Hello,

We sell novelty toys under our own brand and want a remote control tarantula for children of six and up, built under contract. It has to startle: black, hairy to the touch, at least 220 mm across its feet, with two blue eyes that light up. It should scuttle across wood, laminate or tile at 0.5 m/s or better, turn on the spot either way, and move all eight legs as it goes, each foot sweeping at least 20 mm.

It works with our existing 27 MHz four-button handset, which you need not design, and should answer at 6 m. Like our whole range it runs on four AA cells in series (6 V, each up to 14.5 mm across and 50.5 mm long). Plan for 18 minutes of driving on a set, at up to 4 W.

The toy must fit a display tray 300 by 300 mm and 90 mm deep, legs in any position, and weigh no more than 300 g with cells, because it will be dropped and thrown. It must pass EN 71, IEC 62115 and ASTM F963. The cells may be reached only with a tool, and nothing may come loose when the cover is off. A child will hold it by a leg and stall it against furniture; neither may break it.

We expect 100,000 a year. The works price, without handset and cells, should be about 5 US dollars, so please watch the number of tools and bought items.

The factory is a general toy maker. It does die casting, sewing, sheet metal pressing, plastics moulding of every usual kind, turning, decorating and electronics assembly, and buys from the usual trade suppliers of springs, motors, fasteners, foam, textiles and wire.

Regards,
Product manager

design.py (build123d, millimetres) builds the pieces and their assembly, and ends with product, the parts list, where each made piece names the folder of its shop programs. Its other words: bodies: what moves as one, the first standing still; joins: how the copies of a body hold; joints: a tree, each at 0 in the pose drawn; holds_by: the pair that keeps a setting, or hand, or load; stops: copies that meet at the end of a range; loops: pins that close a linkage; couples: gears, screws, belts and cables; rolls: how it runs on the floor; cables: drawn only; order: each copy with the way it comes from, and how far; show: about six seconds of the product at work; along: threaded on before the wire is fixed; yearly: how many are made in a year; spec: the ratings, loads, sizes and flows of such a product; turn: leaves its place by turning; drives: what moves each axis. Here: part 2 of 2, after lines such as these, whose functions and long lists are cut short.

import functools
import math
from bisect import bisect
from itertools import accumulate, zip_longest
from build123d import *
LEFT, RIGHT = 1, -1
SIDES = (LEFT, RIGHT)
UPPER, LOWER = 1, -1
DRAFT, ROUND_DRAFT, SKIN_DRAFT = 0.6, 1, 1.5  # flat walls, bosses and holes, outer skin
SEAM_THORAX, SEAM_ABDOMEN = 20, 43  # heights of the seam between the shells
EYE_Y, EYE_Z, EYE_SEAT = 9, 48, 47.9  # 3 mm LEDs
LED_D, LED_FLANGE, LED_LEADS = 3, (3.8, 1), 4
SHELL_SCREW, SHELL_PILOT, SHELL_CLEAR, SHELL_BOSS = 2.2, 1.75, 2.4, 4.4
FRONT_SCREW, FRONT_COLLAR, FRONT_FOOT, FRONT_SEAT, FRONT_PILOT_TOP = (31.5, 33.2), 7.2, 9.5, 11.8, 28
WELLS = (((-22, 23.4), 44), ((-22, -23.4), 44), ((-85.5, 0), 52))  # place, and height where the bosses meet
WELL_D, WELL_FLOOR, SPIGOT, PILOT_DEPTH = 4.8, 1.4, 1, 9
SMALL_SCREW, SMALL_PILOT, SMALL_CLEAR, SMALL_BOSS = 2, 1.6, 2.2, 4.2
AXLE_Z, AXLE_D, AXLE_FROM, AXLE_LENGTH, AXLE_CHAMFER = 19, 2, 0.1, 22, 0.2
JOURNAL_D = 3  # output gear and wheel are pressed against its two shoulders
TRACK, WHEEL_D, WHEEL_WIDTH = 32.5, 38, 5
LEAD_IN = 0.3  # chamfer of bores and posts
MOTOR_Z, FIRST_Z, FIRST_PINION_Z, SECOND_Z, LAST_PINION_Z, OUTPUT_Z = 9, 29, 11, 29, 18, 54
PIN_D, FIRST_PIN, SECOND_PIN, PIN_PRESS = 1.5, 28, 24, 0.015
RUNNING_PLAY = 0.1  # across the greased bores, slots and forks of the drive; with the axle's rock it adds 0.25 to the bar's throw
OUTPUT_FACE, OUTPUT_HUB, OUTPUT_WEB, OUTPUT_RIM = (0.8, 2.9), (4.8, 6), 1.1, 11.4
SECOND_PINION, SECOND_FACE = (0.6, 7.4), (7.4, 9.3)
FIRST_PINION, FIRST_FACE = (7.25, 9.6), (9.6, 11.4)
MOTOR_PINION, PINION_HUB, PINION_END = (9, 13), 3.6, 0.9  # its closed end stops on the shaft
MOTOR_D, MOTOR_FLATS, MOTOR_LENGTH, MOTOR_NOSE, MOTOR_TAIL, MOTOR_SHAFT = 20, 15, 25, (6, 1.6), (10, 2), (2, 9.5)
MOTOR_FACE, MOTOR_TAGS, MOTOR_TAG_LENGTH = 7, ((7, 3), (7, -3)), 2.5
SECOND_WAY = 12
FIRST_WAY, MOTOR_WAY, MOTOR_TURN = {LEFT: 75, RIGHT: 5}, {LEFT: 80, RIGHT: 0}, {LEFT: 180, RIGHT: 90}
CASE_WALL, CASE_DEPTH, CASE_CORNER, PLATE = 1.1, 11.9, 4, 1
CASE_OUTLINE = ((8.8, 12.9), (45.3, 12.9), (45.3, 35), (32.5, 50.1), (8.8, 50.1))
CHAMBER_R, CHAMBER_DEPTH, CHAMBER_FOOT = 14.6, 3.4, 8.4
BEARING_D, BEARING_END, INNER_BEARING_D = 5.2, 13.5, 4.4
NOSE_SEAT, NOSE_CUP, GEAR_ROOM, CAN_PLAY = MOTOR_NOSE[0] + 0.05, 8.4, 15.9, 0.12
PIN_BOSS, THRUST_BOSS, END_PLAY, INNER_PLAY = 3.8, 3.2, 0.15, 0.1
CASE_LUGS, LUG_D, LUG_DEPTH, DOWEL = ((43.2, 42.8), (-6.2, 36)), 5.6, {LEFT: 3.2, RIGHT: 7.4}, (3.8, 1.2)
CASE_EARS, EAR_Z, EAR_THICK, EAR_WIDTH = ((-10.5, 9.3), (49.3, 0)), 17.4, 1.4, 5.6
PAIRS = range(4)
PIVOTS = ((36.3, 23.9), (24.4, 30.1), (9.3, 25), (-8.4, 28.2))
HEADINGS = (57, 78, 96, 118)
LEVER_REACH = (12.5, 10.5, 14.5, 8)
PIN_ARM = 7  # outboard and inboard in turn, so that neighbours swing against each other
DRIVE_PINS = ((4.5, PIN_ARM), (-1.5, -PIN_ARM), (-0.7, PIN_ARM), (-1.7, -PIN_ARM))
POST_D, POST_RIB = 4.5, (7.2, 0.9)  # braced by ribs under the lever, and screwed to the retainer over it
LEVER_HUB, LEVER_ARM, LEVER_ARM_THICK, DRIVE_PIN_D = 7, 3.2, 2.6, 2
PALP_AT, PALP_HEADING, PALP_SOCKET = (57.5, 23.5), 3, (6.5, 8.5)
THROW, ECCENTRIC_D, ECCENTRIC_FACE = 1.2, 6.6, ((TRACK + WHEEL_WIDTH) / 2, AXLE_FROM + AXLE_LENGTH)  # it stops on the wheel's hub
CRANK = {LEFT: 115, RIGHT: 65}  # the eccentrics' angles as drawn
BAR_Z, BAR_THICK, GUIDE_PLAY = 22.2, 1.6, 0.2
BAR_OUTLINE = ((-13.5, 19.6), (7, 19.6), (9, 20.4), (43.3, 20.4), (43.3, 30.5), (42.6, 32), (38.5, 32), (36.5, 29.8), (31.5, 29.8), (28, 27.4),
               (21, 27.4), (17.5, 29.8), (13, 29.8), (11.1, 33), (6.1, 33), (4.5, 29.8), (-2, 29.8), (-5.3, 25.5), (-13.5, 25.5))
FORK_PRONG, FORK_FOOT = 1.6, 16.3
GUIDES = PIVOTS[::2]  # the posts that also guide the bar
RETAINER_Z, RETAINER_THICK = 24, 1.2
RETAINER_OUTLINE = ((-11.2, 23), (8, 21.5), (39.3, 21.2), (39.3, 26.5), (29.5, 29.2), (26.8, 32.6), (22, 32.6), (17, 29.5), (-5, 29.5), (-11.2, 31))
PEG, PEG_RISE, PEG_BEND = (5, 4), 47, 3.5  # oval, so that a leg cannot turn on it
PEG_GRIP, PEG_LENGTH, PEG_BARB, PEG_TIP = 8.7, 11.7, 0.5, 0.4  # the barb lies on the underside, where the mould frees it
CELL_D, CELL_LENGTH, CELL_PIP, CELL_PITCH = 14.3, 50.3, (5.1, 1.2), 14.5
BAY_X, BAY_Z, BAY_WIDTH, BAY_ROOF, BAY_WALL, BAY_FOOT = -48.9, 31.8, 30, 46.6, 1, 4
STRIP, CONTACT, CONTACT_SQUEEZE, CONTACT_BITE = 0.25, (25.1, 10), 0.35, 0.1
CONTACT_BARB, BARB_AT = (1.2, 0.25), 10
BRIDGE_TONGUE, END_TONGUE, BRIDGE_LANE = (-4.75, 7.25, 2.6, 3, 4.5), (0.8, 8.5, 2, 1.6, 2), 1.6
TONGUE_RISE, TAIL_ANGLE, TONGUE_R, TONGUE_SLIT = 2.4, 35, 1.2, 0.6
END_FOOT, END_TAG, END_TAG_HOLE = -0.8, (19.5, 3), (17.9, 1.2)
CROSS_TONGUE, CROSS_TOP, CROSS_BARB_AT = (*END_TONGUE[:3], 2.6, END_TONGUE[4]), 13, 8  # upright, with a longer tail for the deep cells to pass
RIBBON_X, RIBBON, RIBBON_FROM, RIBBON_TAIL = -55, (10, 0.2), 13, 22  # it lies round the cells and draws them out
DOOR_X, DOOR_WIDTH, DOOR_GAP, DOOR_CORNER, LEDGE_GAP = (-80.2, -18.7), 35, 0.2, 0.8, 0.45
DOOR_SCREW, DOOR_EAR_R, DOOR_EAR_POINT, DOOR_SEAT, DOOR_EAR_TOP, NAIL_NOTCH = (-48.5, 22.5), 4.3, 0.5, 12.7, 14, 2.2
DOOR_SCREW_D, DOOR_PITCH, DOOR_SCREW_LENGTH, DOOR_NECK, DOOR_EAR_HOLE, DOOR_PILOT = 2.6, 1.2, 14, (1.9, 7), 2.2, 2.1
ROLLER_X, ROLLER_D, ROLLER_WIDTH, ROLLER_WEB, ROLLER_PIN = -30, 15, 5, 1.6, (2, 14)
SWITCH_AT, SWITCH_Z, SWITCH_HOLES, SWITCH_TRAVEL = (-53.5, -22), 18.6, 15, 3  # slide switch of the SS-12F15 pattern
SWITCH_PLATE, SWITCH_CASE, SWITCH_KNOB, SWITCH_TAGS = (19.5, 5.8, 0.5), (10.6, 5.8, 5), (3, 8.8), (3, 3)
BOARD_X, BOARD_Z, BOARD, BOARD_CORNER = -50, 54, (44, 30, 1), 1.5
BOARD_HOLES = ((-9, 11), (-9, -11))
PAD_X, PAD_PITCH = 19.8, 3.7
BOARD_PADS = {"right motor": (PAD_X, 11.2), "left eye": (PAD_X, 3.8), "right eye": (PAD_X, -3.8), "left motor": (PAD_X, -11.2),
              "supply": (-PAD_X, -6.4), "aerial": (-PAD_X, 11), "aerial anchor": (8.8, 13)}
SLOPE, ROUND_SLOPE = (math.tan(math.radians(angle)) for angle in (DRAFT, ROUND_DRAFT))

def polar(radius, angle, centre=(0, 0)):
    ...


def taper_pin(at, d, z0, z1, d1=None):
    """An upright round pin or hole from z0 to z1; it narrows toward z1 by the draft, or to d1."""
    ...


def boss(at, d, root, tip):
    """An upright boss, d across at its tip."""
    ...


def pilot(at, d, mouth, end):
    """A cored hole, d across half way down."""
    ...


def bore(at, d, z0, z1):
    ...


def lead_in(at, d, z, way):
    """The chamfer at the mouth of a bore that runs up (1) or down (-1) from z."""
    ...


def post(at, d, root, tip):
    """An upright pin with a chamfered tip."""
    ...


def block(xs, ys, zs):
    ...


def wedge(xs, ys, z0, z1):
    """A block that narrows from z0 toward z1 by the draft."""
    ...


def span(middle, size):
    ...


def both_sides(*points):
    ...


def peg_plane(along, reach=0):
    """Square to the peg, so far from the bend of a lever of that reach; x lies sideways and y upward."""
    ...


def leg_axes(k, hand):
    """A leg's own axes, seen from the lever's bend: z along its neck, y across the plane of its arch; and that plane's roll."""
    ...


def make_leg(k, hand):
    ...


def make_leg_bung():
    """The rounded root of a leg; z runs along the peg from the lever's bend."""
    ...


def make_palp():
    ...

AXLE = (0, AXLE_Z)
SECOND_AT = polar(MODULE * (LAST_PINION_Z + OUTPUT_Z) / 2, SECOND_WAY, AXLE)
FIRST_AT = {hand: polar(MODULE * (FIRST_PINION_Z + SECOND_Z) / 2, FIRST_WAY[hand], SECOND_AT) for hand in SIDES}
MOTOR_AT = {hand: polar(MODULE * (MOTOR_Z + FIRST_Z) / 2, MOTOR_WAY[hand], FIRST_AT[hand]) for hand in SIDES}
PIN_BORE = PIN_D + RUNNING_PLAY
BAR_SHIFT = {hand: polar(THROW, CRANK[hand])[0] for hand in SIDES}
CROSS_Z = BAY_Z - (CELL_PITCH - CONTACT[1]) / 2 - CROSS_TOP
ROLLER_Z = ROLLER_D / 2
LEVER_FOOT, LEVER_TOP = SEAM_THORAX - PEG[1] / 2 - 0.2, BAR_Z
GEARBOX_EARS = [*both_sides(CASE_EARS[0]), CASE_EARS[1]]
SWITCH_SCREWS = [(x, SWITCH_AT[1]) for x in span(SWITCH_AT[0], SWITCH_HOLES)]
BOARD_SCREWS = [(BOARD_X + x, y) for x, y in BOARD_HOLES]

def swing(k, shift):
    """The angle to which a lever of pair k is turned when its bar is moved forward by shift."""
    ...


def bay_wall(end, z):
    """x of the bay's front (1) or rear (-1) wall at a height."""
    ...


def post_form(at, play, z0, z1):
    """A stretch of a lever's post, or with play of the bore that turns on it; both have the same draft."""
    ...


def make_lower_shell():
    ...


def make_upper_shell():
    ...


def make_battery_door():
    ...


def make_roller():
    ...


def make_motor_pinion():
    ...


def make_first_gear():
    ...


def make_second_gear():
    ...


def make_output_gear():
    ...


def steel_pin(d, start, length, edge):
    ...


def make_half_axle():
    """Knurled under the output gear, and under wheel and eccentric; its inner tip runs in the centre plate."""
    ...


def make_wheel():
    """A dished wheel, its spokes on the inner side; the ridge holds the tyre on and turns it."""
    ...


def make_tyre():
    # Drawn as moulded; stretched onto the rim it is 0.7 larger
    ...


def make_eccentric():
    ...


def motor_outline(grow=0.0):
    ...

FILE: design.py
def make_motor_can():
    with BuildPart() as can:
        extrude(motor_outline(), amount=-MOTOR_LENGTH)
        add([bore((0, 0), MOTOR_NOSE[0], 0, MOTOR_NOSE[1]), bore((0, 0), MOTOR_TAIL[0], -MOTOR_LENGTH, -MOTOR_LENGTH - MOTOR_TAIL[1])])
        with BuildSketch(Plane.XY.offset(-MOTOR_LENGTH)):
            with Locations(*MOTOR_TAGS):
                Rectangle(0.3, 1.6)
        extrude(amount=-MOTOR_TAG_LENGTH)
        add(bore((0, 0), MOTOR_SHAFT[0] + 0.06, -MOTOR_LENGTH, MOTOR_NOSE[1]), mode=Mode.SUBTRACT)
    return can.part


def make_motor_shaft():
    return steel_pin(MOTOR_SHAFT[0], 0.05 - MOTOR_LENGTH, MOTOR_LENGTH + MOTOR_SHAFT[1] - 0.05, AXLE_CHAMFER)


def motor_place(hand):
    return Pos(*MOTOR_AT[hand]) * Rot(0, 0, MOTOR_TURN[hand])


def case_outline(grow):
    with BuildSketch() as outline:
        Polygon(*CASE_OUTLINE, align=None)
        fillet(outline.vertices(), CASE_CORNER)
        offset(amount=grow)
    return outline.sketch


def pinion_room(hand, grow):
    """The room of a motor's pinion, which goes on from the seat of its nose, grown all round."""
    start, end = CASE_DEPTH, MOTOR_FACE + MOTOR_SHAFT[1] + PINION_END + 0.4 + grow
    return taper_pin(MOTOR_AT[hand], NOSE_SEAT + 2 * grow, start, end, NOSE_SEAT + 2 * (grow - (end - start) * SLOPE))


def can_lead_in(hand, z, way):
    """The chamfer at the mouth of a pocket or window for a motor's can, which runs up (1) or down (-1) from z."""
    with BuildPart() as chamfered:
        for depth, more in ((0, LEAD_IN), (LEAD_IN + 0.1, -0.1)):
            with BuildSketch(Plane.XY.offset(z + way * depth)):
                with Locations(motor_place(hand)):
                    add(motor_outline(CAN_PLAY + more))
        loft()
    return chamfered.part


def gearbox_form(hand, grow):
    """The room inside one half of the gearbox, grown all round. x is forward, y up, z outward from the centre plane."""
    with BuildPart() as form:
        extrude(case_outline(grow), amount=CASE_DEPTH + grow, taper=DRAFT)
        add([taper_pin(AXLE, 2 * (CHAMBER_R + grow), 0, CHAMBER_DEPTH + grow),
             taper_pin(AXLE, OUTPUT_HUB[0] + 1 + 2 * grow, CHAMBER_DEPTH, OUTPUT_HUB[1] + END_PLAY + grow), pinion_room(hand, grow)])
        # Pocket for the tail of the other side's motor
        with BuildSketch(Plane.XY.offset(CASE_DEPTH - 0.5)):
            with Locations(motor_place(-hand)):
                add(motor_outline(CAN_PLAY + grow))
        extrude(amount=MOTOR_LENGTH - MOTOR_FACE + 0.55 - CASE_DEPTH + grow, taper=DRAFT)
    return form.part


def make_gearbox_half(hand):
    wall, parting, face = CASE_DEPTH + CASE_WALL / 2, PLATE / 2, MOTOR_FACE + 0.05
    with BuildPart() as cup:
        # It stops the motor's face and wraps 260 degrees of its nose; the first gear reaches in through the rest
        add(boss(MOTOR_AT[hand], NOSE_CUP, wall, face))
        add([bore(MOTOR_AT[hand], NOSE_SEAT, face, wall), lead_in(MOTOR_AT[hand], NOSE_SEAT, face, 1), taper_pin(FIRST_AT[hand], GEAR_ROOM, face, wall)], mode=Mode.SUBTRACT)
    with BuildPart() as half:
        add(gearbox_form(hand, CASE_WALL))
        add(boss(AXLE, BEARING_D, OUTPUT_HUB[1], BEARING_END))
        with BuildSketch(Plane.XY.offset(CHAMBER_DEPTH)):
            with Locations(AXLE):
                Rectangle(CASE_OUTLINE[0][0], CASE_WALL, align=(Align.MIN, Align.CENTER))
        extrude(amount=CASE_DEPTH - CHAMBER_DEPTH, taper=DRAFT)
        add([boss(at, PIN_BOSS, wall, FIRST_PIN / 2 + 1.1) for at in FIRST_AT.values()])
        add([boss(at, LUG_D, 0, LUG_DEPTH[hand]) for at in CASE_LUGS])
        # Ears that are screwed to the lower shell
        for (x, y), start in zip(CASE_EARS, (CHAMBER_DEPTH, 0)):
            root = EAR_THICK + 2 * (y - start) * SLOPE
            add(wedge((x - EAR_WIDTH / 2 - (0.6 if not y else 0), x + EAR_WIDTH / 2), span(EAR_Z + EAR_THICK / 2, root), start, y + EAR_WIDTH / 2))
            with BuildSketch(Plane.XZ.offset(-EAR_Z - EAR_THICK / 2)):
                with Locations((x, y)):
                    Circle(SMALL_CLEAR / 2)
                    if y:
                        Rectangle(SMALL_CLEAR, EAR_WIDTH, align=(Align.CENTER, Align.MIN))
            extrude(amount=EAR_THICK, both=True, mode=Mode.SUBTRACT)
        add([gearbox_form(hand, 0), can_lead_in(-hand, CASE_DEPTH, 1)], mode=Mode.SUBTRACT)
        add(block(span(0, 40), (0, CHAMBER_FOOT), (0, CASE_DEPTH)), mode=Mode.SUBTRACT)
        split(bisect_by=Plane.XY.offset(parting))
        add([cup.part, boss(SECOND_AT, PIN_BOSS, wall, SECOND_FACE[1] + END_PLAY), bore(FIRST_AT[hand], PIN_BOSS, FIRST_FACE[1] + END_PLAY, wall)])
        # The pins are pressed home in the right half, and slip into the left
        seat, spare = (PIN_D - PIN_PRESS, 0) if hand == RIGHT else (PIN_D + 0.05, 0.2)
        holes = [bore(AXLE, JOURNAL_D + RUNNING_PLAY, 0, BEARING_END), lead_in(AXLE, JOURNAL_D + RUNNING_PLAY, OUTPUT_HUB[1] + END_PLAY, 1)]
        for at, start, length in ((SECOND_AT, SECOND_FACE[1] + END_PLAY, SECOND_PIN), (FIRST_AT[hand], FIRST_FACE[1] + END_PLAY, FIRST_PIN), (FIRST_AT[-hand], CASE_DEPTH, FIRST_PIN)):
            holes += [bore(at, seat, start, length / 2 + spare), lead_in(at, seat, start, 1)]
        for at in CASE_LUGS:
            holes += [pilot(at, SMALL_PILOT if hand == RIGHT else SMALL_CLEAR, LUG_DEPTH[hand], parting + DOWEL[1]), bore(at, DOWEL[0] + 0.1, 0, parting + DOWEL[1] + 0.2)]
        add(holes, mode=Mode.SUBTRACT)
        with BuildSketch(Plane.XY.offset(MOTOR_LENGTH - MOTOR_FACE - 1)):
            with Locations(motor_place(-hand)):
                Circle(MOTOR_TAIL[0] / 2 + 0.2)
            with Locations(motor_place(-hand) * Pos(4, 0)):
                Rectangle(8, 8.6)
        extrude(amount=4, mode=Mode.SUBTRACT)
        if hand == LEFT:
            mirror(about=Plane.XY, mode=Mode.REPLACE)
    return half.part


def make_centre_plate():
    """It stops every gear inward and bears the axles' tips. While the gearbox is closed it holds pins, motors and axles upright,
    and its hollow dowels locate the halves. x is forward, y up, z to the right."""
    face, bearing = PLATE / 2, OUTPUT_FACE[1] - OUTPUT_WEB - INNER_PLAY
    thrust, axle_bore, dowel = FIRST_PINION[0] - INNER_PLAY, AXLE_D + RUNNING_PLAY, face + DOWEL[1]
    with BuildPart() as plate:
        with BuildSketch():
            add(case_outline(CASE_WALL))
            with Locations(AXLE):
                Circle(CHAMBER_R + CASE_WALL)
            with Locations(*CASE_LUGS):
                Circle(LUG_D / 2)
            Rectangle(40, 2 * CHAMBER_FOOT, mode=Mode.SUBTRACT)
            with Locations(*(motor_place(hand) for hand in SIDES)):
                add(motor_outline(CAN_PLAY), mode=Mode.SUBTRACT)
        extrude(amount=face, both=True)
        add([can_lead_in(hand, -hand * face, hand) for hand in SIDES], mode=Mode.SUBTRACT)
        add([bore(AXLE, INNER_BEARING_D, -bearing, bearing), *(boss(FIRST_AT[hand], THRUST_BOSS, 0, -hand * thrust) for hand in SIDES)])
        for at in CASE_LUGS:
            add([bore(at, DOWEL[0], LEAD_IN - dowel, dowel - LEAD_IN), *(taper_pin(at, DOWEL[0], way * (dowel - LEAD_IN), way * dowel, DOWEL[0] - 2 * LEAD_IN) for way in (1, -1))])
        holes = [bore(AXLE, axle_bore, -bearing, bearing), *(lead_in(AXLE, axle_bore, way * bearing, -way) for way in (1, -1))]
        holes += [bore(at, SMALL_CLEAR, -dowel, dowel) for at in CASE_LUGS]
        for at, start in ((SECOND_AT, face), (FIRST_AT[LEFT], face), (FIRST_AT[RIGHT], thrust)):
            holes += [bore(at, PIN_BORE, -thrust, start), lead_in(at, PIN_BORE, start, -1)]
        add(holes, mode=Mode.SUBTRACT)
    return plate.part


# ---------------------------------------------------------------- leg linkage


def make_lever(k, hand):
    """Its origin is on the pivot, at the height of the stub; the stub runs along +x and bends up into the peg."""
    corner, foot, top = Vector(LEVER_REACH[k], 0, 0), LEVER_FOOT - SEAM_THORAX, LEVER_TOP - SEAM_THORAX
    pin = Vector(*DRIVE_PINS[k]).rotate(Axis.Z, -HEADINGS[k])
    with BuildPart() as lever:
        with BuildLine():
            FilletPolyline((0, 0, 0), corner, peg_plane(PEG_GRIP, LEVER_REACH[k]).origin, radius=PEG_BEND)
        with BuildSketch(Plane.YZ):
            Ellipse(PEG[0] / 2, PEG[1] / 2)
        sweep()
        # The peg's point, and the barb on its underside
        for barb in (0, PEG_BARB):
            for along, more in ((PEG_GRIP, barb), (PEG_LENGTH, -PEG_TIP)):
                with BuildSketch(peg_plane(along, LEVER_REACH[k])):
                    Ellipse(PEG[0] / 2 + more, PEG[1] / 2 + more)
                    Rectangle(2 * PEG[0], PEG[1], align=(Align.CENTER, Align.MAX if barb else Align.MIN), mode=Mode.INTERSECT)
            loft()
        add(bore((0, 0), LEVER_HUB, foot, top))
        if DRIVE_PINS[k][1] < 0:
            with BuildSketch(Plane.XY.offset(top - LEVER_ARM_THICK)):
                SlotCenterPoint(pin / 2, pin, LEVER_ARM)
            extrude(amount=LEVER_ARM_THICK)
        add(post((pin.X, pin.Y), DRIVE_PIN_D, 0, BAR_Z + BAR_THICK - SEAM_THORAX))
        add(Pos(0, 0, -SEAM_THORAX) * post_form((0, 0), RUNNING_PLAY, LEVER_FOOT, LEVER_TOP), mode=Mode.SUBTRACT)
        if hand == RIGHT:
            mirror(about=Plane.XZ, mode=Mode.REPLACE)
    return lever.part


def make_slide_bar(hand):
    gap, (inner, outer) = ECCENTRIC_D + RUNNING_PLAY, (BAR_OUTLINE[0][1], ECCENTRIC_FACE[1] + 0.4)
    with BuildPart() as bar:
        with BuildSketch(Plane.XY.offset(BAR_Z)):
            Polygon(*BAR_OUTLINE, align=None)
            with Locations(*GUIDES):
                SlotCenterToCenter(2 * (THROW + GUIDE_PLAY), POST_D + GUIDE_PLAY, mode=Mode.SUBTRACT)
            for (x, y), (dx, dy) in zip(PIVOTS, DRIVE_PINS):
                # A fork for each pin, open away from the post
                nearest = math.sqrt(dx**2 + dy**2 - (abs(dx) + THROW + 3 * RUNNING_PLAY) ** 2)
                with Locations((x + dx, y + math.copysign(nearest + PIN_ARM / 2, dy))):
                    SlotCenterToCenter(PIN_ARM, DRIVE_PIN_D + RUNNING_PLAY, rotation=90, mode=Mode.SUBTRACT)
            with Locations((0, outer)):
                Rectangle(gap, 5, align=(Align.CENTER, Align.MAX), mode=Mode.SUBTRACT)
        extrude(amount=BAR_THICK)
        # The fork that straddles the eccentric
        with BuildSketch(Plane.XY.offset(BAR_Z)):
            with Locations(*((way * (gap + FORK_PRONG) / 2, (inner + outer) / 2) for way in (1, -1))):
                Rectangle(FORK_PRONG, outer - inner)
        extrude(amount=FORK_FOOT - BAR_Z, taper=DRAFT)
        if hand == RIGHT:
            mirror(about=Plane.XZ, mode=Mode.REPLACE)
    return bar.part


def make_retainer():
    """A flat strip that ties the tops of the four posts; turned over, it serves the right side."""
    with BuildPart() as retainer:
        with BuildSketch() as outline:
            Polygon(*RETAINER_OUTLINE, align=None)
            fillet(outline.vertices(), 2)
            with Locations(*PIVOTS):
                Circle(SMALL_CLEAR / 2, mode=Mode.SUBTRACT)
        extrude(amount=RETAINER_THICK / 2, both=True)
    return retainer.part


# ---------------------------------------------------------------- electrics and bought parts


def contact_outline(foot, tag):
    """The corners of a contact's plate; barbs on its edges bite into the bay's slots."""
    top, half, (long, high) = CONTACT[0] / 2, CONTACT[1] / 2, CONTACT_BARB
    side = [(x + way * long / 2, half + high * (not way)) for x in (-BARB_AT, BARB_AT) if x > foot for way in (-1, 0, 1)]
    end = [(top, END_TAG[1] / 2), (END_TAG[0], END_TAG[1] / 2)] if tag else [(top, long / 2), (top + high, 0)]
    start = [] if tag else [(foot - high, 0), (foot, long / 2)]
    upper = [*start, (foot, half), *side, (top, half), *end]
    return [*((x, -y) for x, y in upper if y), *reversed(upper)]


def tongue_window(tongue):
    """Where a tongue starts and ends in the flat strip."""
    root, crest, _, tail, _ = tongue
    return root - TONGUE_SLIT, root + math.hypot(crest - root, TONGUE_RISE) + tail


def cross_outline():
    """The corners of the cross contact's plate, which spans both near cells."""
    half, (long, high) = CONTACT[0] / 2, CONTACT_BARB
    upper = [(END_FOOT, half), *((CROSS_BARB_AT + way * long / 2, half + high * (not way)) for way in (-1, 0, 1)), (CROSS_TOP, half)]
    return [*((x, -y) for x, y in upper), *reversed(upper)]


# Each contact: its outline, its tongue, the way and middle line of each tongue, and its holes (x, diameter)
BRIDGE = (contact_outline(-CONTACT[0] / 2, False), BRIDGE_TONGUE, ((1, BRIDGE_LANE), (-1, -BRIDGE_LANE)), ())
CROSS = (cross_outline(), CROSS_TONGUE, ((1, CELL_PITCH / 2), (1, -CELL_PITCH / 2)), ())
END = (contact_outline(END_FOOT, True), END_TONGUE, ((1, 0),), (END_TAG_HOLE,))


def contact(outline, tongue, lanes, holes):
    """A plate with a long sprung tongue for each cell; the tongue and its tail are ramps that lead the cell in and out."""
    (root, crest, width, tail, _), (start, end) = tongue, tongue_window(tongue)
    with BuildPart() as plate:
        with BuildSketch():
            Polygon(*outline, align=None)
            for x, d in holes:
                with Locations((x, 0)):
                    Circle(d / 2, mode=Mode.SUBTRACT)
            with Locations(*((way * (start + end + TONGUE_SLIT) / 2, middle) for way, middle in lanes)):
                Rectangle(end + TONGUE_SLIT - start, width + 2 * TONGUE_SLIT, mode=Mode.SUBTRACT)
        extrude(amount=STRIP)
        corners = ((start, 0), (root, 0), (crest, TONGUE_RISE), polar(tail, -TAIL_ANGLE, (crest, TONGUE_RISE)))
        for way, middle in lanes:
            with BuildLine():
                FilletPolyline(*((way * x, middle, STRIP / 2 + z) for x, z in corners), radius=TONGUE_R + STRIP / 2)
            with BuildSketch(Plane.YZ.offset(way * start)):
                with Locations((middle, 0)):
                    Rectangle(width, STRIP, align=(Align.CENTER, Align.MIN))
            sweep()
    return plate.part


def make_bridge_contact():
    return contact(*BRIDGE)


def make_cross_contact():
    return contact(*CROSS)


def make_end_contact():
    return contact(*END)


def make_pull_ribbon():
    """Glued to the bay's left wall at its mouth, it passes over the deep cells, and its tail is tucked under the near ones."""
    (width, thick), top, foot = RIBBON, BAY_ROOF - RIBBON[1], BAY_Z - CELL_PITCH - RIBBON[1]
    wall = lambda z: (BAY_WIDTH - thick) / 2 - (z - BAY_Z) * SLOPE
    with BuildPart() as ribbon:
        with BuildLine(Plane.YZ.offset(RIBBON_X)) as line:
            FilletPolyline((wall(RIBBON_FROM), RIBBON_FROM), (wall(top), top), (-wall(top), top), (-wall(foot), foot), (RIBBON_TAIL - wall(foot), foot), radius=CELL_D / 2)
        with BuildSketch(Plane(line.line @ 0, x_dir=(1, 0, 0), z_dir=line.line % 0)):
            Rectangle(width, thick)
        sweep()
    return ribbon.part


def make_receiver_board():
    with BuildPart() as board:
        with BuildSketch():
            RectangleRounded(*BOARD[:2], BOARD_CORNER)
            with Locations(*BOARD_HOLES):
                Circle(SMALL_CLEAR / 2, mode=Mode.SUBTRACT)
        extrude(amount=BOARD[2])
    return board.part


def make_cell():
    with BuildPart() as cell:
        Cylinder(CELL_D / 2, CELL_LENGTH - CELL_PIP[1], align=(Align.CENTER, Align.CENTER, Align.MIN))
        chamfer(cell.edges().filter_by(GeomType.CIRCLE), 0.4)
        Cylinder(CELL_PIP[0] / 2, CELL_LENGTH, align=(Align.CENTER, Align.CENTER, Align.MIN))
    return cell.part


def make_led():
    with BuildPart() as led:
        Cylinder(LED_D / 2, 5.16, align=(Align.CENTER, Align.CENTER, Align.MIN))
        fillet(led.edges().sort_by(Axis.Z)[-1], LED_D / 2 - 0.1)
        Cylinder(LED_FLANGE[0] / 2, LED_FLANGE[1], align=(Align.CENTER, Align.CENTER, Align.MIN))
        with GridLocations(2.5, 0, 2, 1):
            Box(0.5, 0.5, LED_LEADS, align=(Align.CENTER, Align.CENTER, Align.MAX))
    return led.part


def make_switch_body():
    standing = (Align.CENTER, Align.CENTER, Align.MIN)
    with BuildPart() as switch:
        Box(*SWITCH_PLATE, align=standing)
        Box(*SWITCH_CASE, align=standing)
        with GridLocations(SWITCH_TAGS[0], 0, 3, 1):
            Box(0.4, 1.6, SWITCH_CASE[2] + SWITCH_TAGS[1], align=standing)
        Box(SWITCH_KNOB[0] + SWITCH_TRAVEL, SWITCH_KNOB[0] + 0.1, 3.05, align=standing, mode=Mode.SUBTRACT)
        with GridLocations(SWITCH_HOLES, 0, 2, 1):
            Cylinder(SMALL_CLEAR / 2, 2, mode=Mode.SUBTRACT)
    return switch.part


def make_switch_slider():
    size, length = SWITCH_KNOB
    with BuildPart() as slider:
        add(block(span(0, size), span(0, size), (-length, 3)))
        with Locations((0, 0, -length)), GridLocations(1, 0, 2, 1):
            Box(0.4, size, 0.6, mode=Mode.SUBTRACT)
    return slider.part


@functools.cache
def make_screw(d, length, neck=None):
    """A thread-forming pan head screw with a cross recess; a captive one has a plain neck (diameter, length)."""
    head, height = round(1.9 * d, 1), 0.83 * d
    shank = ((d / 2, -neck[1]), (neck[0] / 2, -neck[1]), (neck[0] / 2, 0)) if neck else ((d / 2, 0),)
    with BuildPart() as screw:
        with BuildSketch(Plane.XZ):
            Polygon((0, -length), (0.1 * d, -length), (d / 2, 0.8 * d - length), *shank, (head / 2, 0), (head / 2, 0.58 * height), (0.64 * d, height), (0, height), align=None)
        revolve(axis=Axis.Z)
        with BuildSketch(Plane.XY.offset(height)):
            Rectangle(1.05 * d, 0.25 * d)
            Rectangle(0.25 * d, 1.05 * d)
        extrude(amount=-0.5 * d, mode=Mode.SUBTRACT)
    return screw.part


# ---------------------------------------------------------------- placing


def across(at, hand, angle=0, out=0):
    """On a cross shaft at (x, z), with z outward on that side and x turned up from forward by angle."""
    x, z = polar(1, angle)
    return Plane((at[0], hand * out, at[1]), x_dir=(x, 0, z), z_dir=(0, hand, 0)).location


def meshed(angle, count, way, other):
    """The angle at which a gear of other teeth, lying in direction way, meshes with a gear of count teeth at angle."""
    return way + 180 + 180 / other - (angle - way) * count / other


def train_angles(hand):
    second = meshed(CRANK[hand], OUTPUT_Z, SECOND_WAY, LAST_PINION_Z)
    first = meshed(second, SECOND_Z, FIRST_WAY[hand], FIRST_PINION_Z)
    return second, first, meshed(first, FIRST_Z, MOTOR_WAY[hand], MOTOR_Z)


def lever_place(k, hand):
    return Pos(PIVOTS[k][0], hand * PIVOTS[k][1], SEAM_THORAX) * Rot(0, 0, hand * (HEADINGS[k] + swing(k, BAR_SHIFT[hand])))


def leg_place(k, hand):
    return lever_place(k, hand) * Pos(LEVER_REACH[k], 0, 0) * leg_axes(k, hand)[0]


def bung_place(k, hand):
    return lever_place(k, hand) * peg_plane(0, LEVER_REACH[k]).location


def palp_place(hand):
    return Pos(PALP_AT[0], hand * PALP_AT[1], SEAM_THORAX) * Rot(0, 0, hand * PALP_HEADING)


def contact_place(end, y, z):
    """Flat against the bay's front (1) or rear (-1) wall."""
    return Plane((bay_wall(end, z), y, z), x_dir=(-end * SLOPE, 0, 1), z_dir=(-end, 0, -SLOPE)).location


def cell_place(hand, layer):
    """In series: the upper right and lower left cells have their plus at the rear, the other two at the front."""
    way = hand * layer
    return Plane((BAY_X - way * CELL_LENGTH / 2, hand * CELL_PITCH / 2, BAY_Z + layer * CELL_PITCH / 2), z_dir=(way, 0, 0)).location


def from_below(at, z):
    return Pos(*at, z) * Rot(180, 0, 0)


if __name__ == "__main__":
    motor_can, motor_shaft, motor_pinion = make_motor_can(), make_motor_shaft(), make_motor_pinion()
    first_gear, second_gear, output_gear = make_first_gear(), make_second_gear(), make_output_gear()
    half_axle, wheel, tyre, eccentric = make_half_axle(), make_wheel(), make_tyre(), make_eccentric()
    first_pin = steel_pin(PIN_D, 0, FIRST_PIN, PIN_D / 10)
    retainer, leg_bung, palp, cell, led = make_retainer(), make_leg_bung(), make_palp(), make_cell(), make_led()
    bridge_contact, end_contact = make_bridge_contact(), make_end_contact()
    small_screws = [*((at, EAR_Z + EAR_THICK) for at in GEARBOX_EARS), *((at, RETAINER_Z + RETAINER_THICK) for at in both_sides(*PIVOTS)),
                    *((at, SWITCH_Z + SWITCH_PLATE[2]) for at in SWITCH_SCREWS), *((at, BOARD_Z + BOARD[2]) for at in BOARD_SCREWS)]
    assembly = Compound(children=[
        make_lower_shell(),  # Lower shell-1
        make_upper_shell(),  # Upper shell-1
        make_battery_door(),  # Battery door-1
        across((ROLLER_X, ROLLER_Z), LEFT) * make_roller(),  # Roller-1
        across((ROLLER_X, ROLLER_Z), LEFT, 0, -ROLLER_PIN[1] / 2) * steel_pin(ROLLER_PIN[0], 0, ROLLER_PIN[1], AXLE_CHAMFER),  # Roller pin-1
        Plane.XZ.location * make_gearbox_half(LEFT),  # Left gearbox half-1
        Plane.XZ.location * make_gearbox_half(RIGHT),  # Right gearbox half-1
        Plane.XZ.location * make_centre_plate(),  # Centre plate-1
        *[across(MOTOR_AT[hand], hand, MOTOR_TURN[hand], MOTOR_FACE) * motor_can for hand in SIDES],  # Motor can
        *[across(MOTOR_AT[hand], hand, 0, MOTOR_FACE) * motor_shaft for hand in SIDES],  # Motor shaft
        *[across(MOTOR_AT[hand], hand, train_angles(hand)[2]) * motor_pinion for hand in SIDES],  # Motor pinion
        *[across(FIRST_AT[hand], hand, train_angles(hand)[1]) * first_gear for hand in SIDES],  # First gear
        *[across(SECOND_AT, hand, train_angles(hand)[0]) * second_gear for hand in SIDES],  # Second gear
        *[across(AXLE, hand, CRANK[hand]) * output_gear for hand in SIDES],  # Output gear
        *[across(FIRST_AT[hand], LEFT, 0, -FIRST_PIN / 2) * first_pin for hand in SIDES],  # First gear pin
        across(SECOND_AT, LEFT, 0, -SECOND_PIN / 2) * steel_pin(PIN_D, 0, SECOND_PIN, PIN_D / 10),  # Second gear pin-1
        *[across(AXLE, hand) * half_axle for hand in SIDES],  # Half axle
        *[across(AXLE, hand, 30, TRACK / 2) * wheel for hand in SIDES],  # Wheel
        *[across(AXLE, hand, 30, TRACK / 2) * tyre for hand in SIDES],  # Tyre
        *[across(AXLE, hand, CRANK[hand]) * eccentric for hand in SIDES],  # Eccentric

        Pos(BAR_SHIFT[LEFT], 0, 0) * make_slide_bar(LEFT),  # Left slide bar-1
        Pos(BAR_SHIFT[RIGHT], 0, 0) * make_slide_bar(RIGHT),  # Right slide bar-1
        *[Pos(0, 0, RETAINER_Z + RETAINER_THICK / 2) * Rot(turn, 0, 0) * retainer for turn in (0, 180)],  # Retainer
        lever_place(0, LEFT) * make_lever(0, LEFT),  # Left lever one-1
        lever_place(1, LEFT) * make_lever(1, LEFT),  # Left lever two-1
        lever_place(2, LEFT) * make_lever(2, LEFT),  # Left lever three-1
        lever_place(3, LEFT) * make_lever(3, LEFT),  # Left lever four-1
        lever_place(0, RIGHT) * make_lever(0, RIGHT),  # Right lever one-1
        lever_place(1, RIGHT) * make_lever(1, RIGHT),  # Right lever two-1
        lever_place(2, RIGHT) * make_lever(2, RIGHT),  # Right lever three-1
        lever_place(3, RIGHT) * make_lever(3, RIGHT),  # Right lever four-1
        leg_place(0, LEFT) * make_leg(0, LEFT),  # Left leg one-1
        leg_place(1, LEFT) * make_leg(1, LEFT),  # Left leg two-1
        leg_place(2, LEFT) * make_leg(2, LEFT),  # Left leg three-1
        leg_place(3, LEFT) * make_leg(3, LEFT),  # Left leg four-1
        leg_place(0, RIGHT) * make_leg(0, RIGHT),  # Right leg one-1
        leg_place(1, RIGHT) * make_leg(1, RIGHT),  # Right leg two-1
        leg_place(2, RIGHT) * make_leg(2, RIGHT),  # Right leg three-1
        leg_place(3, RIGHT) * make_leg(3, RIGHT),  # Right leg four-1
        *[bung_place(k, hand) * leg_bung for hand in SIDES for k in PAIRS],  # Leg bung
        *[palp_place(hand) * palp for hand in SIDES],  # Palp
        *[contact_place(1, hand * CELL_PITCH / 2, BAY_Z) * bridge_contact for hand in SIDES],  # Bridge contact
        contact_place(-1, 0, CROSS_Z) * make_cross_contact(),  # Cross contact-1
        *[contact_place(-1, hand * CELL_PITCH / 2, BAY_Z) * end_contact for hand in SIDES],  # End contact
        *[cell_place(hand, layer) * cell for layer in (UPPER, LOWER) for hand in SIDES],  # Cell
        make_pull_ribbon(),  # Pull ribbon-1
        Pos(*SWITCH_AT, SWITCH_Z) * make_switch_body(),  # Switch body-1
        Pos(SWITCH_AT[0] - SWITCH_TRAVEL / 2, SWITCH_AT[1], SWITCH_Z) * make_switch_slider(),  # Switch slider-1
        Pos(BOARD_X, 0, BOARD_Z) * make_receiver_board(),  # Receiver board-1
        *[Plane((EYE_SEAT - LED_FLANGE[1], hand * EYE_Y, EYE_Z), x_dir=(0, 1, 0), z_dir=(1, 0, 0)).location * led for hand in SIDES],  # Eye LED
        *[across(at, LEFT, 0, LUG_DEPTH[LEFT]) * make_screw(SMALL_SCREW, 10) for at in CASE_LUGS],  # Gearbox screw
        *[Pos(*at, z) * make_screw(SMALL_SCREW, 6) for at, z in small_screws],  # Small screw
        *[from_below(at, FRONT_SEAT) * make_screw(SHELL_SCREW, 13) for at in both_sides(FRONT_SCREW)],  # Front screw
        *[from_below(at, top - WELL_FLOOR) * make_screw(SHELL_SCREW, 8) for at, top in WELLS],  # Well screw
        from_below(DOOR_SCREW, DOOR_SEAT) * make_screw(DOOR_SCREW_D, DOOR_SCREW_LENGTH, DOOR_NECK),  # Door screw-1
    ])


# ---------------------------------------------------------------- the product

NAME = {LEFT: "left", RIGHT: "right"}
COPY = {LEFT: 1, RIGHT: 2}
PAIR = ("one", "two", "three", "four")
UP, DOWN = (0, 0, 1), (0, 0, -1)
WIRE_D, BOW = 1, 5


def made(name, material, finish, **more):
    return {name: {"folder": name.lower().replace(" ", "_"), "material": material, "finish": finish, **more}}


def part(name, hand):
    return f"{name}-{COPY[hand]}"


def handed(name, hand):
    return f"{NAME[hand].capitalize()} {name}-1"


def bung(k, hand):
    return f"Leg bung-{len(PAIRS) * (COPY[hand] - 1) + k + 1}"


def copies(name, *numbers):
    return [f"{name}-{n}" for n in numbers]


def put(what, way=None, travel=None):
    return {"put": [what] if isinstance(what, str) else what, **({"from": list(way), "travel": travel} if way else {})}


def hinge(name, at, axis, **more):
    return {"name": name, "type": "hinge", "on": "body", "moves": name, "at": list(at), "axis": list(axis), **more}


def lead(colour, leaves, arrives, *points):
    """An insulated wire through points, with the directions in which it leaves and arrives."""
    steps = [Vector(b) - Vector(a) for a, b in zip(points, points[1:])]
    ways = [leaves, *((a / a.length**2 + b / b.length**2).normalized() for a, b in zip(steps, steps[1:])), arrives]
    return {"d": WIRE_D, "finish": f"{colour} plastic", "through": [["body", list(p), list(w)] for p, w in zip(points, ways)]}


def pad(name, way=0):
    x, y = BOARD_PADS[name]
    return BOARD_X + x, y + way * PAD_PITCH / 2, BOARD_Z + BOARD[2]


def landing(name, way, side):
    """The bow in which a lead comes down to its hole in the board, from the front (1) or the rear (-1)."""
    x, y, z = pad(name, way)
    return [*((x + side * u, y, v) for u, v in (polar(BOW, angle, (BOW, z + 1)) for angle in (85, 135))), (x, y, z)]


def motor_tag(hand, k):
    return tuple((across(MOTOR_AT[hand], hand, MOTOR_TURN[hand], MOTOR_FACE) * Pos(*MOTOR_TAGS[k], -MOTOR_LENGTH - MOTOR_TAG_LENGTH + 0.6)).position)


def cell_tag(hand):
    return tuple((contact_place(-1, hand * CELL_PITCH / 2, BAY_Z) * Pos(END_TAG[0], 0, STRIP / 2)).position)


def switch_tag(k):
    return SWITCH_AT[0] + k * SWITCH_TAGS[0], SWITCH_AT[1], SWITCH_Z + SWITCH_CASE[2] + SWITCH_TAGS[1]


def eye_lead(hand, way):
    """From one leg of an eye, over the gearbox and through the waist, to the board; a loop gives the slack to lift the upper shell off."""
    y, name = hand * EYE_Y + way * 1.25, f"{NAME[hand]} eye"
    run = ((15, 54.5), (3, 51), (-9, 46.5), (-18, 53), (-27, 64), (-38, 71), (-48, 72), (-53.2, 66.8), (-48, 61.6))
    return lead("blue" if way > 0 else "white", (-1, 0, 0.3), DOWN, (EYE_SEAT - LED_FLANGE[1] - LED_LEADS, y, EYE_Z), (33, y, 53),
                *((x, pad(name, way)[1], z) for x, z in run), *landing(name, way, -1))


def side_of(hand):
    """Bodies, joins, joints, loops and couples of one side."""
    side, bar = NAME[hand], f"{NAME[hand]} bar"
    shafts = {"wheel": (AXLE, ("Wheel", "Tyre", "Half axle", "Output gear", "Eccentric")), "second gear": (SECOND_AT, ("Second gear",)),
              "first gear": (FIRST_AT[hand], ("First gear",)), "rotor": (MOTOR_AT[hand], ("Motor shaft", "Motor pinion"))}
    bodies = {f"{side} {name}": [part(p, hand) for p in parts] for name, (_, parts) in shafts.items()}
    bodies[bar] = [handed("slide bar", hand)]
    joints = [hinge(f"{side} {name}", (x, hand * (TRACK / 2 if name == "wheel" else MOTOR_FACE + 1), z), (0, 1, 0)) for name, ((x, z), _) in shafts.items()]
    joints.append({"name": bar, "type": "slide", "on": "body", "moves": bar, "at": [GUIDES[0][0], hand * GUIDES[0][1], BAR_Z + BAR_THICK / 2], "axis": [1, 0, 0],
                   "range": [-THROW - BAR_SHIFT[hand], THROW - BAR_SHIFT[hand]]})
    joins = [[part(p, hand), part("Half axle", hand), "press"] for p in ("Output gear", "Wheel", "Eccentric")]
    joins += [[part("Tyre", hand), part("Wheel", hand), "press"], [part("Motor pinion", hand), part("Motor shaft", hand), "press"],
              [part("Eye LED", hand), "Upper shell-1", "glue"], [part("End contact", hand), "Lower shell-1", "press"]]
    x, z = polar(THROW, CRANK[hand], AXLE)
    loops = [{"between": [bar, f"{side} wheel"], "type": "slot", "at": [x, hand * sum(ECCENTRIC_FACE) / 2, z], "axis": [0, 1, 0], "along": [0, 0, 1]}]
    for k in PAIRS:
        leg, drawn = f"{side} leg {PAIR[k]}", swing(k, BAR_SHIFT[hand])
        lever, limb = handed(f"lever {PAIR[k]}", hand), handed(f"leg {PAIR[k]}", hand)
        bodies[leg] = [lever, bung(k, hand), limb]
        joins += [[limb, bung(k, hand), "glue"], [bung(k, hand), lever, "glue"], [bung(k, hand), lever, "snap"]]
        joints.append(hinge(leg, (PIVOTS[k][0], hand * PIVOTS[k][1], SEAM_THORAX), (0, 0, hand), range=sorted(swing(k, end) - drawn for end in (-THROW, THROW))))
        x, y, _ = Vector(*PIVOTS[k]) + Vector(*DRIVE_PINS[k]).rotate(Axis.Z, drawn)
        loops.append({"between": [bar, leg], "type": "slot", "at": [x, hand * y, BAR_Z + BAR_THICK / 2], "axis": [0, 0, 1], "along": [0, 1, 0]})
    stages = (("second gear", "wheel", OUTPUT_Z / LAST_PINION_Z, "Second gear", "Output gear"), ("first gear", "second gear", SECOND_Z / FIRST_PINION_Z, "First gear", "Second gear"),
              ("rotor", "first gear", FIRST_Z / MOTOR_Z, "Motor pinion", "First gear"))
    couples = [{"follows": f"{side} {a}", "drive": f"{side} {b}", "ratio": -ratio, "between": [part(p, hand), part(q, hand)]} for a, b, ratio, p, q in stages]
    return {"bodies": bodies, "joins": joins, "joints": joints, "loops": loops, "couples": couples}


left, right = side_of(LEFT), side_of(RIGHT)
MOTOR = "130 brushed DC motor 6 V 1.5 W, knurled shaft"
SWITCH = "panel slide switch 1P2T 6 V 2 A, holes 15 apart"
PILE, BLACK, WHITE, PALE, TAN = "black felt", "#17181a plastic", "#eeeae0 plastic", "#d9d9b4 plastic", "#c9b27c plastic"
OUTWARD = (0, 1, 0)
GEAR_PINS = [*copies("First gear pin", 1, 2), "Second gear pin-1"]

product = {
    "name": "Radio-controlled tarantula",
    "yearly": 100000,
    "pieces": {
        **made("Lower shell", "ABS", PILE), **made("Upper shell", "ABS", PILE), **made("Battery door", "ABS", BLACK), **made("Roller", "acetal (POM)", BLACK),
        **made("Left gearbox half", "PA6", TAN), **made("Right gearbox half", "PA6", TAN), **made("Centre plate", "PA6", TAN),
        **made("Motor pinion", "acetal (POM)", WHITE), **made("First gear", "acetal (POM)", WHITE), **made("Second gear", "acetal (POM)", WHITE),
        **made("Output gear", "acetal (POM)", WHITE), **made("Eccentric", "acetal (POM)", WHITE), **made("Half axle", "cold-heading steel C10C", "nickel"),
        **made("Wheel", "ABS", BLACK), **made("Tyre", "TPE", "#2b2a28 rubber"),
        **made("Left slide bar", "acetal (POM)", WHITE), **made("Right slide bar", "acetal (POM)", WHITE), **made("Retainer", "ABS", BLACK),
        **{name: piece for side in ("Left", "Right") for pair in PAIR
           for name, piece in {**made(f"{side} lever {pair}", "PA6", PALE), **made(f"{side} leg {pair}", "PVC", PILE)}.items()},
        **made("Leg bung", "PVC", PILE), **made("Palp", "PVC", PILE),
        **made("Bridge contact", "spring steel", "nickel", flexible=True), **made("Cross contact", "spring steel", "nickel", flexible=True),
        **made("End contact", "spring steel", "nickel", flexible=True),
        **made("Receiver board", "FR4", "green"),
        "Motor can": {"bought": MOTOR, "material": "steel", "finish": "zinc steel", "grams": 14.2},
        "Motor shaft": {"bought": MOTOR, "material": "steel", "finish": "steel", "grams": 0.8},
        "Switch body": {"bought": SWITCH, "material": "steel", "finish": "zinc steel", "grams": 0.7},
        "Switch slider": {"bought": SWITCH, "material": "PA6", "finish": BLACK, "grams": 0.1},
        "Cell": {"bought": "CELL AA", "grams": 23},
        "Eye LED": {"bought": "LED 3", "finish": "#4d6bff plastic"},
        "Pull ribbon": {"bought": "woven polyester ribbon 10 x 0.2, cut to 105", "material": "fabric", "finish": "black fabric", "grams": 0.2},
        "Roller pin": {"bought": "ISO2338 2x14", "finish": "blackened steel"},
        "First gear pin": {"bought": "ground gear shaft 1.5 x 28", "material": "steel", "finish": "steel", "grams": 0.4},
        "Second gear pin": {"bought": "ground gear shaft 1.5 x 24", "material": "steel", "finish": "steel", "grams": 0.3},
        "Gearbox screw": {"bought": "TAPPING 2x10"},
        "Small screw": {"bought": "TAPPING 2x6"},
        "Front screw": {"bought": "TAPPING 2.2x13", "finish": "nickel"},
        "Well screw": {"bought": "TAPPING 2.2x8"},
        "Door screw": {"bought": "captive tapping screw 2.6 x 14, neck 1.9 x 7", "material": "steel", "finish": "nickel", "grams": 0.6,
                       "threads": [{"male": True, "d": DOOR_SCREW_D, "pitch": -DOOR_PITCH, "from": [0, 0, -DOOR_NECK[1]], "to": [0, 0, -DOOR_SCREW_LENGTH]}]},
    },
    "bodies": {"body": ["Lower shell-1"], **left["bodies"], **right["bodies"], "roller": ["Roller-1"], "switch": ["Switch slider-1"]},
    "joins": [*left["joins"], *right["joins"], ["Roller pin-1", "Battery door-1", "snap"], ["Pull ribbon-1", "Lower shell-1", "glue"],
              *([bridge, "Lower shell-1", "press"] for bridge in (*copies("Bridge contact", 1, 2), "Cross contact-1")),
              *([pin, "Right gearbox half-1", "press"] for pin in GEAR_PINS)],
    "joints": [*left["joints"], *right["joints"], hinge("roller", (ROLLER_X, 0, ROLLER_Z), (0, 1, 0)),
               {"name": "switch", "type": "slide", "on": "body", "moves": "switch", "at": [*SWITCH_AT, SWITCH_Z], "axis": [1, 0, 0], "range": [0, SWITCH_TRAVEL],
                "holds_by": ["Switch body-1", "Switch slider-1"]}],
    "stops": [{"joint": "switch", "at": at, "between": ["Switch slider-1", "Switch body-1"]} for at in (0, SWITCH_TRAVEL)],
    "loops": [*left["loops"], *right["loops"]],
    "couples": [*left["couples"], *right["couples"]],
    # 0.85 mN m at 8,000 rpm and 3.5 mN m stalled, through 25.5:1 at 72%
    "drives": [{"joint": f"{NAME[hand]} wheel", "by": [part("Motor can", hand), part("Motor shaft", hand)], "rated": 0.015, "peak": 0.06, "speed": 1900} for hand in SIDES],
    "rolls": {"along": [1, 0, 0], "wheels": [["left wheel", "Tyre-1"], ["right wheel", "Tyre-2"], ["roller", "Roller-1"]]},
    # 6 V from four AA cells, 1.6 A peak: plus through the belly switch to J1, the polarity guard Q12, Q13 and a resettable fuse; minus straight to J1.
    # 3.3 V, 10 mA, from the regulator U1: 27 MHz detector Q1, amplifier Q2 and decoder U2. The switch is the only cut-off.
    # Left motor: bridge Q4, Q5, Q8, Q9, pair from J2. Right motor: bridge Q6, Q7, Q10, Q11, pair from J3. 0.8 A peak each, on 26 AWG wire.
    # Each motor has a resettable fuse of its own, F2 and F3, which holds its running current and trips when it stalls.
    # Eyes: transistor Q3, 9 mA each, pairs from the holes D1 and D2. Aerial: a stiff wire from J4, its far end held in the dead hole J5. No wire crosses a joint.
    "cables": [
        lead("red", UP, DOWN, cell_tag(RIGHT), (-77.5, -11, 56), (-74, -18, 55), (-67, -22, 47), (-56, -22, 36), switch_tag(0)),
        lead("red", UP, DOWN, switch_tag(1), (-50.5, -23, 42), (-51, -19, 55), (-56, -11, 60), *landing("supply", -1, 1)),
        lead("black", UP, DOWN, cell_tag(LEFT), (-79.8, 6, 56), (-81.5, 1.5, 60), (-79.5, -3, 61), *landing("supply", 1, -1)),
        lead("red", (-1, -0.3, 0), DOWN, motor_tag(LEFT, 1), (2, -21, 42), (-11, -15, 45), (-17.5, -13, 53.5), *landing("left motor", -1, 1)),
        lead("black", (-1, -0.3, 0), DOWN, motor_tag(LEFT, 0), (2, -19, 45), (-10, -11, 46.5), (-17.5, -9.4, 54), *landing("left motor", 1, 1)),
        lead("red", (0, 0.3, 1), DOWN, motor_tag(RIGHT, 1), (28, 23, 36), (2, 21, 42), (-11, 15, 45), (-17.5, 13, 53.5), *landing("right motor", 1, 1)),
        lead("black", (0, 0.3, 1), DOWN, motor_tag(RIGHT, 0), (33, 21, 38.5), (22, 22.5, 44), (2, 19, 45.5), (-10, 11, 46.5), (-17.5, 9.4, 54), *landing("right motor", -1, 1)),
        *(eye_lead(hand, way) for hand in SIDES for way in (1, -1)),
        lead("yellow", UP, DOWN, pad("aerial"), (-72, 9, 61.5), (-76, 0, 66), (-73, -16, 63), (-64, -29, 56), (-50, -32, 55), (-41, -26, 59), (-44, -18, 67), (-56, -11, 72.5),
             (-60, 0, 74), (-59, 13, 71), (-56, 26, 62), (-48, 29, 59), (-42.5, 23, 60.5), (-41.2, 15.5, 60), pad("aerial anchor")),
    ],
    "order": [
        *({"group": f"{NAME[hand]} motor", "steps": [put([part("Motor can", hand), part("Motor shaft", hand)]), put(part("Motor pinion", hand), (0, hand, 0), 12)]} for hand in SIDES),
        *({"group": f"{NAME[hand]} axle", "steps": [put(part("Half axle", hand)), put(part("Output gear", hand), (0, -hand, 0), 10)]} for hand in SIDES),
        *({"group": f"{NAME[hand]} tyred wheel", "steps": [put(part("Wheel", hand)), put(part("Tyre", hand), (0, hand, 0), 10)]} for hand in SIDES),
        {"group": "gearbox", "steps": [
            put("Right gearbox half-1"), put(GEAR_PINS, OUTWARD, 35),
            *(put(what, OUTWARD, 45) for what in ("First gear-2", "Second gear-2", "@right axle", "@right motor", "Centre plate-1", "@left motor", "@left axle",
                                                  "Second gear-1", "First gear-1", "Left gearbox half-1", copies("Gearbox screw", 1, 2))),
            *(put(what, (0, hand, 0), 20) for hand in SIDES for what in (f"@{NAME[hand]} tyred wheel", part("Eccentric", hand)))]},
        *({"group": f"{NAME[hand]} limb {PAIR[k]}", "steps": [put(bung(k, hand)), put(handed(f"leg {PAIR[k]}", hand), Plane(leg_place(k, hand)).z_dir, 8)]} for hand in SIDES for k in PAIRS),
        {"group": "back", "steps": [put("Upper shell-1"), put(copies("Eye LED", 1, 2), (-1, 0, 0), 12)]},
        {"group": "door", "steps": [put("Battery door-1"), {"group": "roller", "steps": [put("Roller-1"), put("Roller pin-1", OUTWARD, 16)]}, put("@roller", DOWN, 20)]},
        put("Lower shell-1"),
        put([*copies("End contact", 1, 2), *copies("Bridge contact", 1, 2)], DOWN, 60), put("Cross contact-1", DOWN, 40), put("Pull ribbon-1", DOWN, 50),
        put(["Switch body-1", "Switch slider-1"], UP, 50), put(copies("Small screw", 12, 13), UP, 45),
        put("@gearbox", UP, 60), put(copies("Small screw", 1, 2, 3), UP, 50),
        put([handed(f"lever {pair}", hand) for hand in SIDES for pair in PAIR], UP, 45),
        put([handed("slide bar", hand) for hand in SIDES], UP, 45), put(copies("Retainer", 1, 2), UP, 45), put(copies("Small screw", *range(4, 12)), UP, 40),
        put("Receiver board-1", UP, 15), put(copies("Small screw", 14, 15), UP, 15),
        put(copies("Palp", 1, 2), UP, 50), put("@back", UP, 60), put([*copies("Front screw", 1, 2), *copies("Well screw", 1, 2, 3)], DOWN, 60),
        *(put(f"@{NAME[hand]} limb {PAIR[k]}", Plane(leg_place(k, hand)).z_dir, 25) for hand in SIDES for k in PAIRS),
        *(put(cell, DOWN, 50) for cell in copies("Cell", 1, 2, 3, 4)),
        {"put": ["@door"], "turn": {"at": [DOOR_X[1], -DOOR_WIDTH / 2, 9], "axis": [1, 0, 0], "angle": -8}, "path": [[0, 1.5, -0.6], [0, 0, -25]]},
        put("Door screw-1", DOWN, 20),
    ],
    "show": [{"move": {"switch": SWITCH_TRAVEL}, "seconds": 0.4}, {"light": True, "seconds": 0.3}, {"move": {"roll": 360}, "seconds": 2.4},
             {"move": {"roll": 120}, "seconds": 1.6}, {"move": {"roll": 300}, "seconds": 1.3}],
    "spec": {"size": [242, 250, 78], "grams": 242, "volts": 6, "watts": 4, "run_hours": 0.3},
}
